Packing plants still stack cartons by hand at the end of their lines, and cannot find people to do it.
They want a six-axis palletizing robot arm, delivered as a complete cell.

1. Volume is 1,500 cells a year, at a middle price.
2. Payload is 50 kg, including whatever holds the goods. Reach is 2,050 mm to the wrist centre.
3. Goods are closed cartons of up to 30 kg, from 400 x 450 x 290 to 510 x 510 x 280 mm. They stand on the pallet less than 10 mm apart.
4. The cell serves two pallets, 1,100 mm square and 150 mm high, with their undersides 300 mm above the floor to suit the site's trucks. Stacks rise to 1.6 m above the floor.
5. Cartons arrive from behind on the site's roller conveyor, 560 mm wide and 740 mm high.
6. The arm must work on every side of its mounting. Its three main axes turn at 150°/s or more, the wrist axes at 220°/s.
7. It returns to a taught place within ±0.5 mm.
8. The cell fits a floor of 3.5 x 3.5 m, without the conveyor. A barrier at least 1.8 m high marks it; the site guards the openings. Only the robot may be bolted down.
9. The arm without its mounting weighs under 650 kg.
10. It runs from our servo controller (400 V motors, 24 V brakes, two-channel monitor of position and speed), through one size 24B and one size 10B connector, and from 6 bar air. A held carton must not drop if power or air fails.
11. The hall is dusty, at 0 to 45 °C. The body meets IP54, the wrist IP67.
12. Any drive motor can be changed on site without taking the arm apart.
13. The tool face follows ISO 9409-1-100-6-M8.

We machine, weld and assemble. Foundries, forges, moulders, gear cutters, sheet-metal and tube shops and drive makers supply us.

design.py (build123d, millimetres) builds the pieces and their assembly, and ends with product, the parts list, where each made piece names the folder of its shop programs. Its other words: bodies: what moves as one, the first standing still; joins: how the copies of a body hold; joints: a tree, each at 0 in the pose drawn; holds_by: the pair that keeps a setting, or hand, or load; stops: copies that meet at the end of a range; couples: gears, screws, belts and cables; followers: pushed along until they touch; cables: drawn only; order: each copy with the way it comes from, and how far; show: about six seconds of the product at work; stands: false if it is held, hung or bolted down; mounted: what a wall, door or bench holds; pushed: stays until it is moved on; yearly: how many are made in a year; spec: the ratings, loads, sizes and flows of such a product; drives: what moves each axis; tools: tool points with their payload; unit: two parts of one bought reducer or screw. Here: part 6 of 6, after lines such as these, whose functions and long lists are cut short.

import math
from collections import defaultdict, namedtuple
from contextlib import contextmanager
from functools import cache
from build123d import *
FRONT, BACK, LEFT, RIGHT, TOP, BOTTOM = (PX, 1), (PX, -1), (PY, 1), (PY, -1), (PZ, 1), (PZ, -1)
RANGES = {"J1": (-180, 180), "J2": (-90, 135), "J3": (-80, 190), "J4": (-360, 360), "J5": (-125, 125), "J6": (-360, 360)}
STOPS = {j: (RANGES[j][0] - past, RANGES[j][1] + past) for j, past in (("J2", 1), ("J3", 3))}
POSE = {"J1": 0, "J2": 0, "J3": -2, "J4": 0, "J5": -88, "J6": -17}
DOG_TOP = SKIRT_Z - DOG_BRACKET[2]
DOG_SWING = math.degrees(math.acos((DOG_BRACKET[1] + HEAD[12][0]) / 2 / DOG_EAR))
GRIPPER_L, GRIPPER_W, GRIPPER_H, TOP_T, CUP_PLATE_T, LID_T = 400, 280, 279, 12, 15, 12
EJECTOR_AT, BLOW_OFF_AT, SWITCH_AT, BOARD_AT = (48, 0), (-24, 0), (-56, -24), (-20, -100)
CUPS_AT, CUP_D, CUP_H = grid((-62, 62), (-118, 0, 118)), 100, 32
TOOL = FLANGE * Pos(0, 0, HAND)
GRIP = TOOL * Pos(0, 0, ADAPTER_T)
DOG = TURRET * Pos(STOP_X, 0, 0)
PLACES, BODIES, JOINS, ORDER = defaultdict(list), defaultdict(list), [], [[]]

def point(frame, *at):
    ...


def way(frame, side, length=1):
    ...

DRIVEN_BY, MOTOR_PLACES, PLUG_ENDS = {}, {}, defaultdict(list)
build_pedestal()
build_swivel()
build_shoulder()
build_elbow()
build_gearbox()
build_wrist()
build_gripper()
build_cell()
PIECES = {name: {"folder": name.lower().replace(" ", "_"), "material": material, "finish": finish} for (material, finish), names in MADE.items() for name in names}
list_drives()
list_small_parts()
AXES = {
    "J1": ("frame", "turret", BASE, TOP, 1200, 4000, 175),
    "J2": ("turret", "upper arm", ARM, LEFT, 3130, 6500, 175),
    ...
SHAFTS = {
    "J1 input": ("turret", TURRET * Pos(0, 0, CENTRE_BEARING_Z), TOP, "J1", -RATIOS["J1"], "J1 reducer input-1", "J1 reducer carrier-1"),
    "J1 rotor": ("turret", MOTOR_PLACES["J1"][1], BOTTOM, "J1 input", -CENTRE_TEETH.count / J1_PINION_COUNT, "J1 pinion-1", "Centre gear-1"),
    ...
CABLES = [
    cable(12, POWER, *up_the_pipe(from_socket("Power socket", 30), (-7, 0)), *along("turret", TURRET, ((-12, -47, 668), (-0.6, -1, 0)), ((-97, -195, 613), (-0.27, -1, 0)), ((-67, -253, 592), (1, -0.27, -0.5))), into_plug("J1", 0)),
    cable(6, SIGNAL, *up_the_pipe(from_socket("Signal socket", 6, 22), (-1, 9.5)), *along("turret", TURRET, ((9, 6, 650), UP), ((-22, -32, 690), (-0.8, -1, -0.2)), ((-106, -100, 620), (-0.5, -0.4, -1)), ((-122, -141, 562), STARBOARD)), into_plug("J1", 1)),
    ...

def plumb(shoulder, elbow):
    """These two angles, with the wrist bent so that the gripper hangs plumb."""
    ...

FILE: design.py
product = {
    "name": "Six-axis palletizing robot in its cell",
    "yearly": 1500,
    "pieces": PIECES,
    "bodies": dict(BODIES),
    "joins": JOINS,
    "joints": [{"name": j, "type": "hinge", "on": on_body, "moves": moves, "at": point(frame), "axis": way(frame, side), "range": [end - POSE[j] for end in RANGES[j]]} for j, (on_body, moves, frame, side, *_) in AXES.items()]
    + [{"name": name, "type": "hinge", "on": on_body, "moves": name, "at": point(frame), "axis": way(frame, side)} for name, (on_body, frame, side, *_) in SHAFTS.items()]
    + [{"name": "dog", "type": "hinge", "on": "turret", "moves": "dog", "at": point(DOG, 0, 0, DOG_TOP), "axis": way(DOG, TOP), "range": [-DOG_SWING, DOG_SWING], "holds_by": ["Disc spring-1", "Limit dog-1"]}],
    "stops": [{"joint": j, "at": end - POSE[j], "between": ["Upper arm-1", f"{buffer}-{k}"]} for j, buffer in (("J2", "Buffer"), ("J3", "Elbow buffer")) for end, k in zip(STOPS[j], (2, 1))]
    + [{"joint": "dog", "at": end, "between": ["Screw M12x16-1", "Dog bracket-1"]} for end in (-DOG_SWING, DOG_SWING)],
    "followers": [{"joint": "dog", "between": ["Limit dog-1", "Base-1"], "pushed": True}],
    "couples": [{"follows": name, "drive": drive, "ratio": ratio, "between": pair, **({"unit": True} if "reducer" in pair[0] else {})} for name, (_, _, _, drive, ratio, *pair) in SHAFTS.items()],
    "drives": [{"joint": j, "by": DRIVEN_BY[j], "rated": rated, "peak": peak, "speed": speed, "brake": True, **({"with": "J4"} if j == "J5" else {"with": "J5"} if j == "J6" else {})} for j, (*_, rated, peak, speed) in AXES.items()],
    "tools": [{"on": "Tool flange-1", "at": point(TOOL), "payload_kg": 50}],  # the gripper counts toward it, which leaves 35 kg for a carton
    "cables": CABLES,
    "order": ORDER[0],
    "show": [
        {"move": {"J1": 88, "J6": 195, **plumb(-2, -46)}, "seconds": 1.1},  # over the carton on the conveyor
        {"move": plumb(30, -47), "seconds": 0.6},
        {"move": plumb(0, -36), "seconds": 0.5},
        {"move": {"J1": 18, "J6": -235, **plumb(47, 12)}, "seconds": 1.5},  # over the pallet, turned to suit the layer
        {"move": plumb(60, 13), "seconds": 0.5},  # set down
        {"move": {"J1": -10, "J4": 35, "J6": -100, **plumb(15, 0)}, "seconds": 1},
        {"move": {"J1": 0, "J4": 0, "J6": 0, **plumb(0, 0)}, "seconds": 0.8},
    ],
    "spec": {
        "grams": 1060000,
        "volts": 400,
        "mates": [["Tool flange-1", "PCD 100"]],
        "loads": [{"on": "Tool flange-1", "newtons": 490, "way": [0, 0, -1]}],
        "flows": [{"of": "air", "bar": 0.8, "in": point(GRIP, *CUPS_AT[0], GRIPPER_H + 5), "out": point(GRIP, *EJECTOR_AT, GRIPPER_H - 2), "bore": 3}],  # the plenum, from a cup's port to the ejector's
    },
    "stands": False,
    "mounted": ["Floor plate-1"],  # by the site's six M20 anchors
}
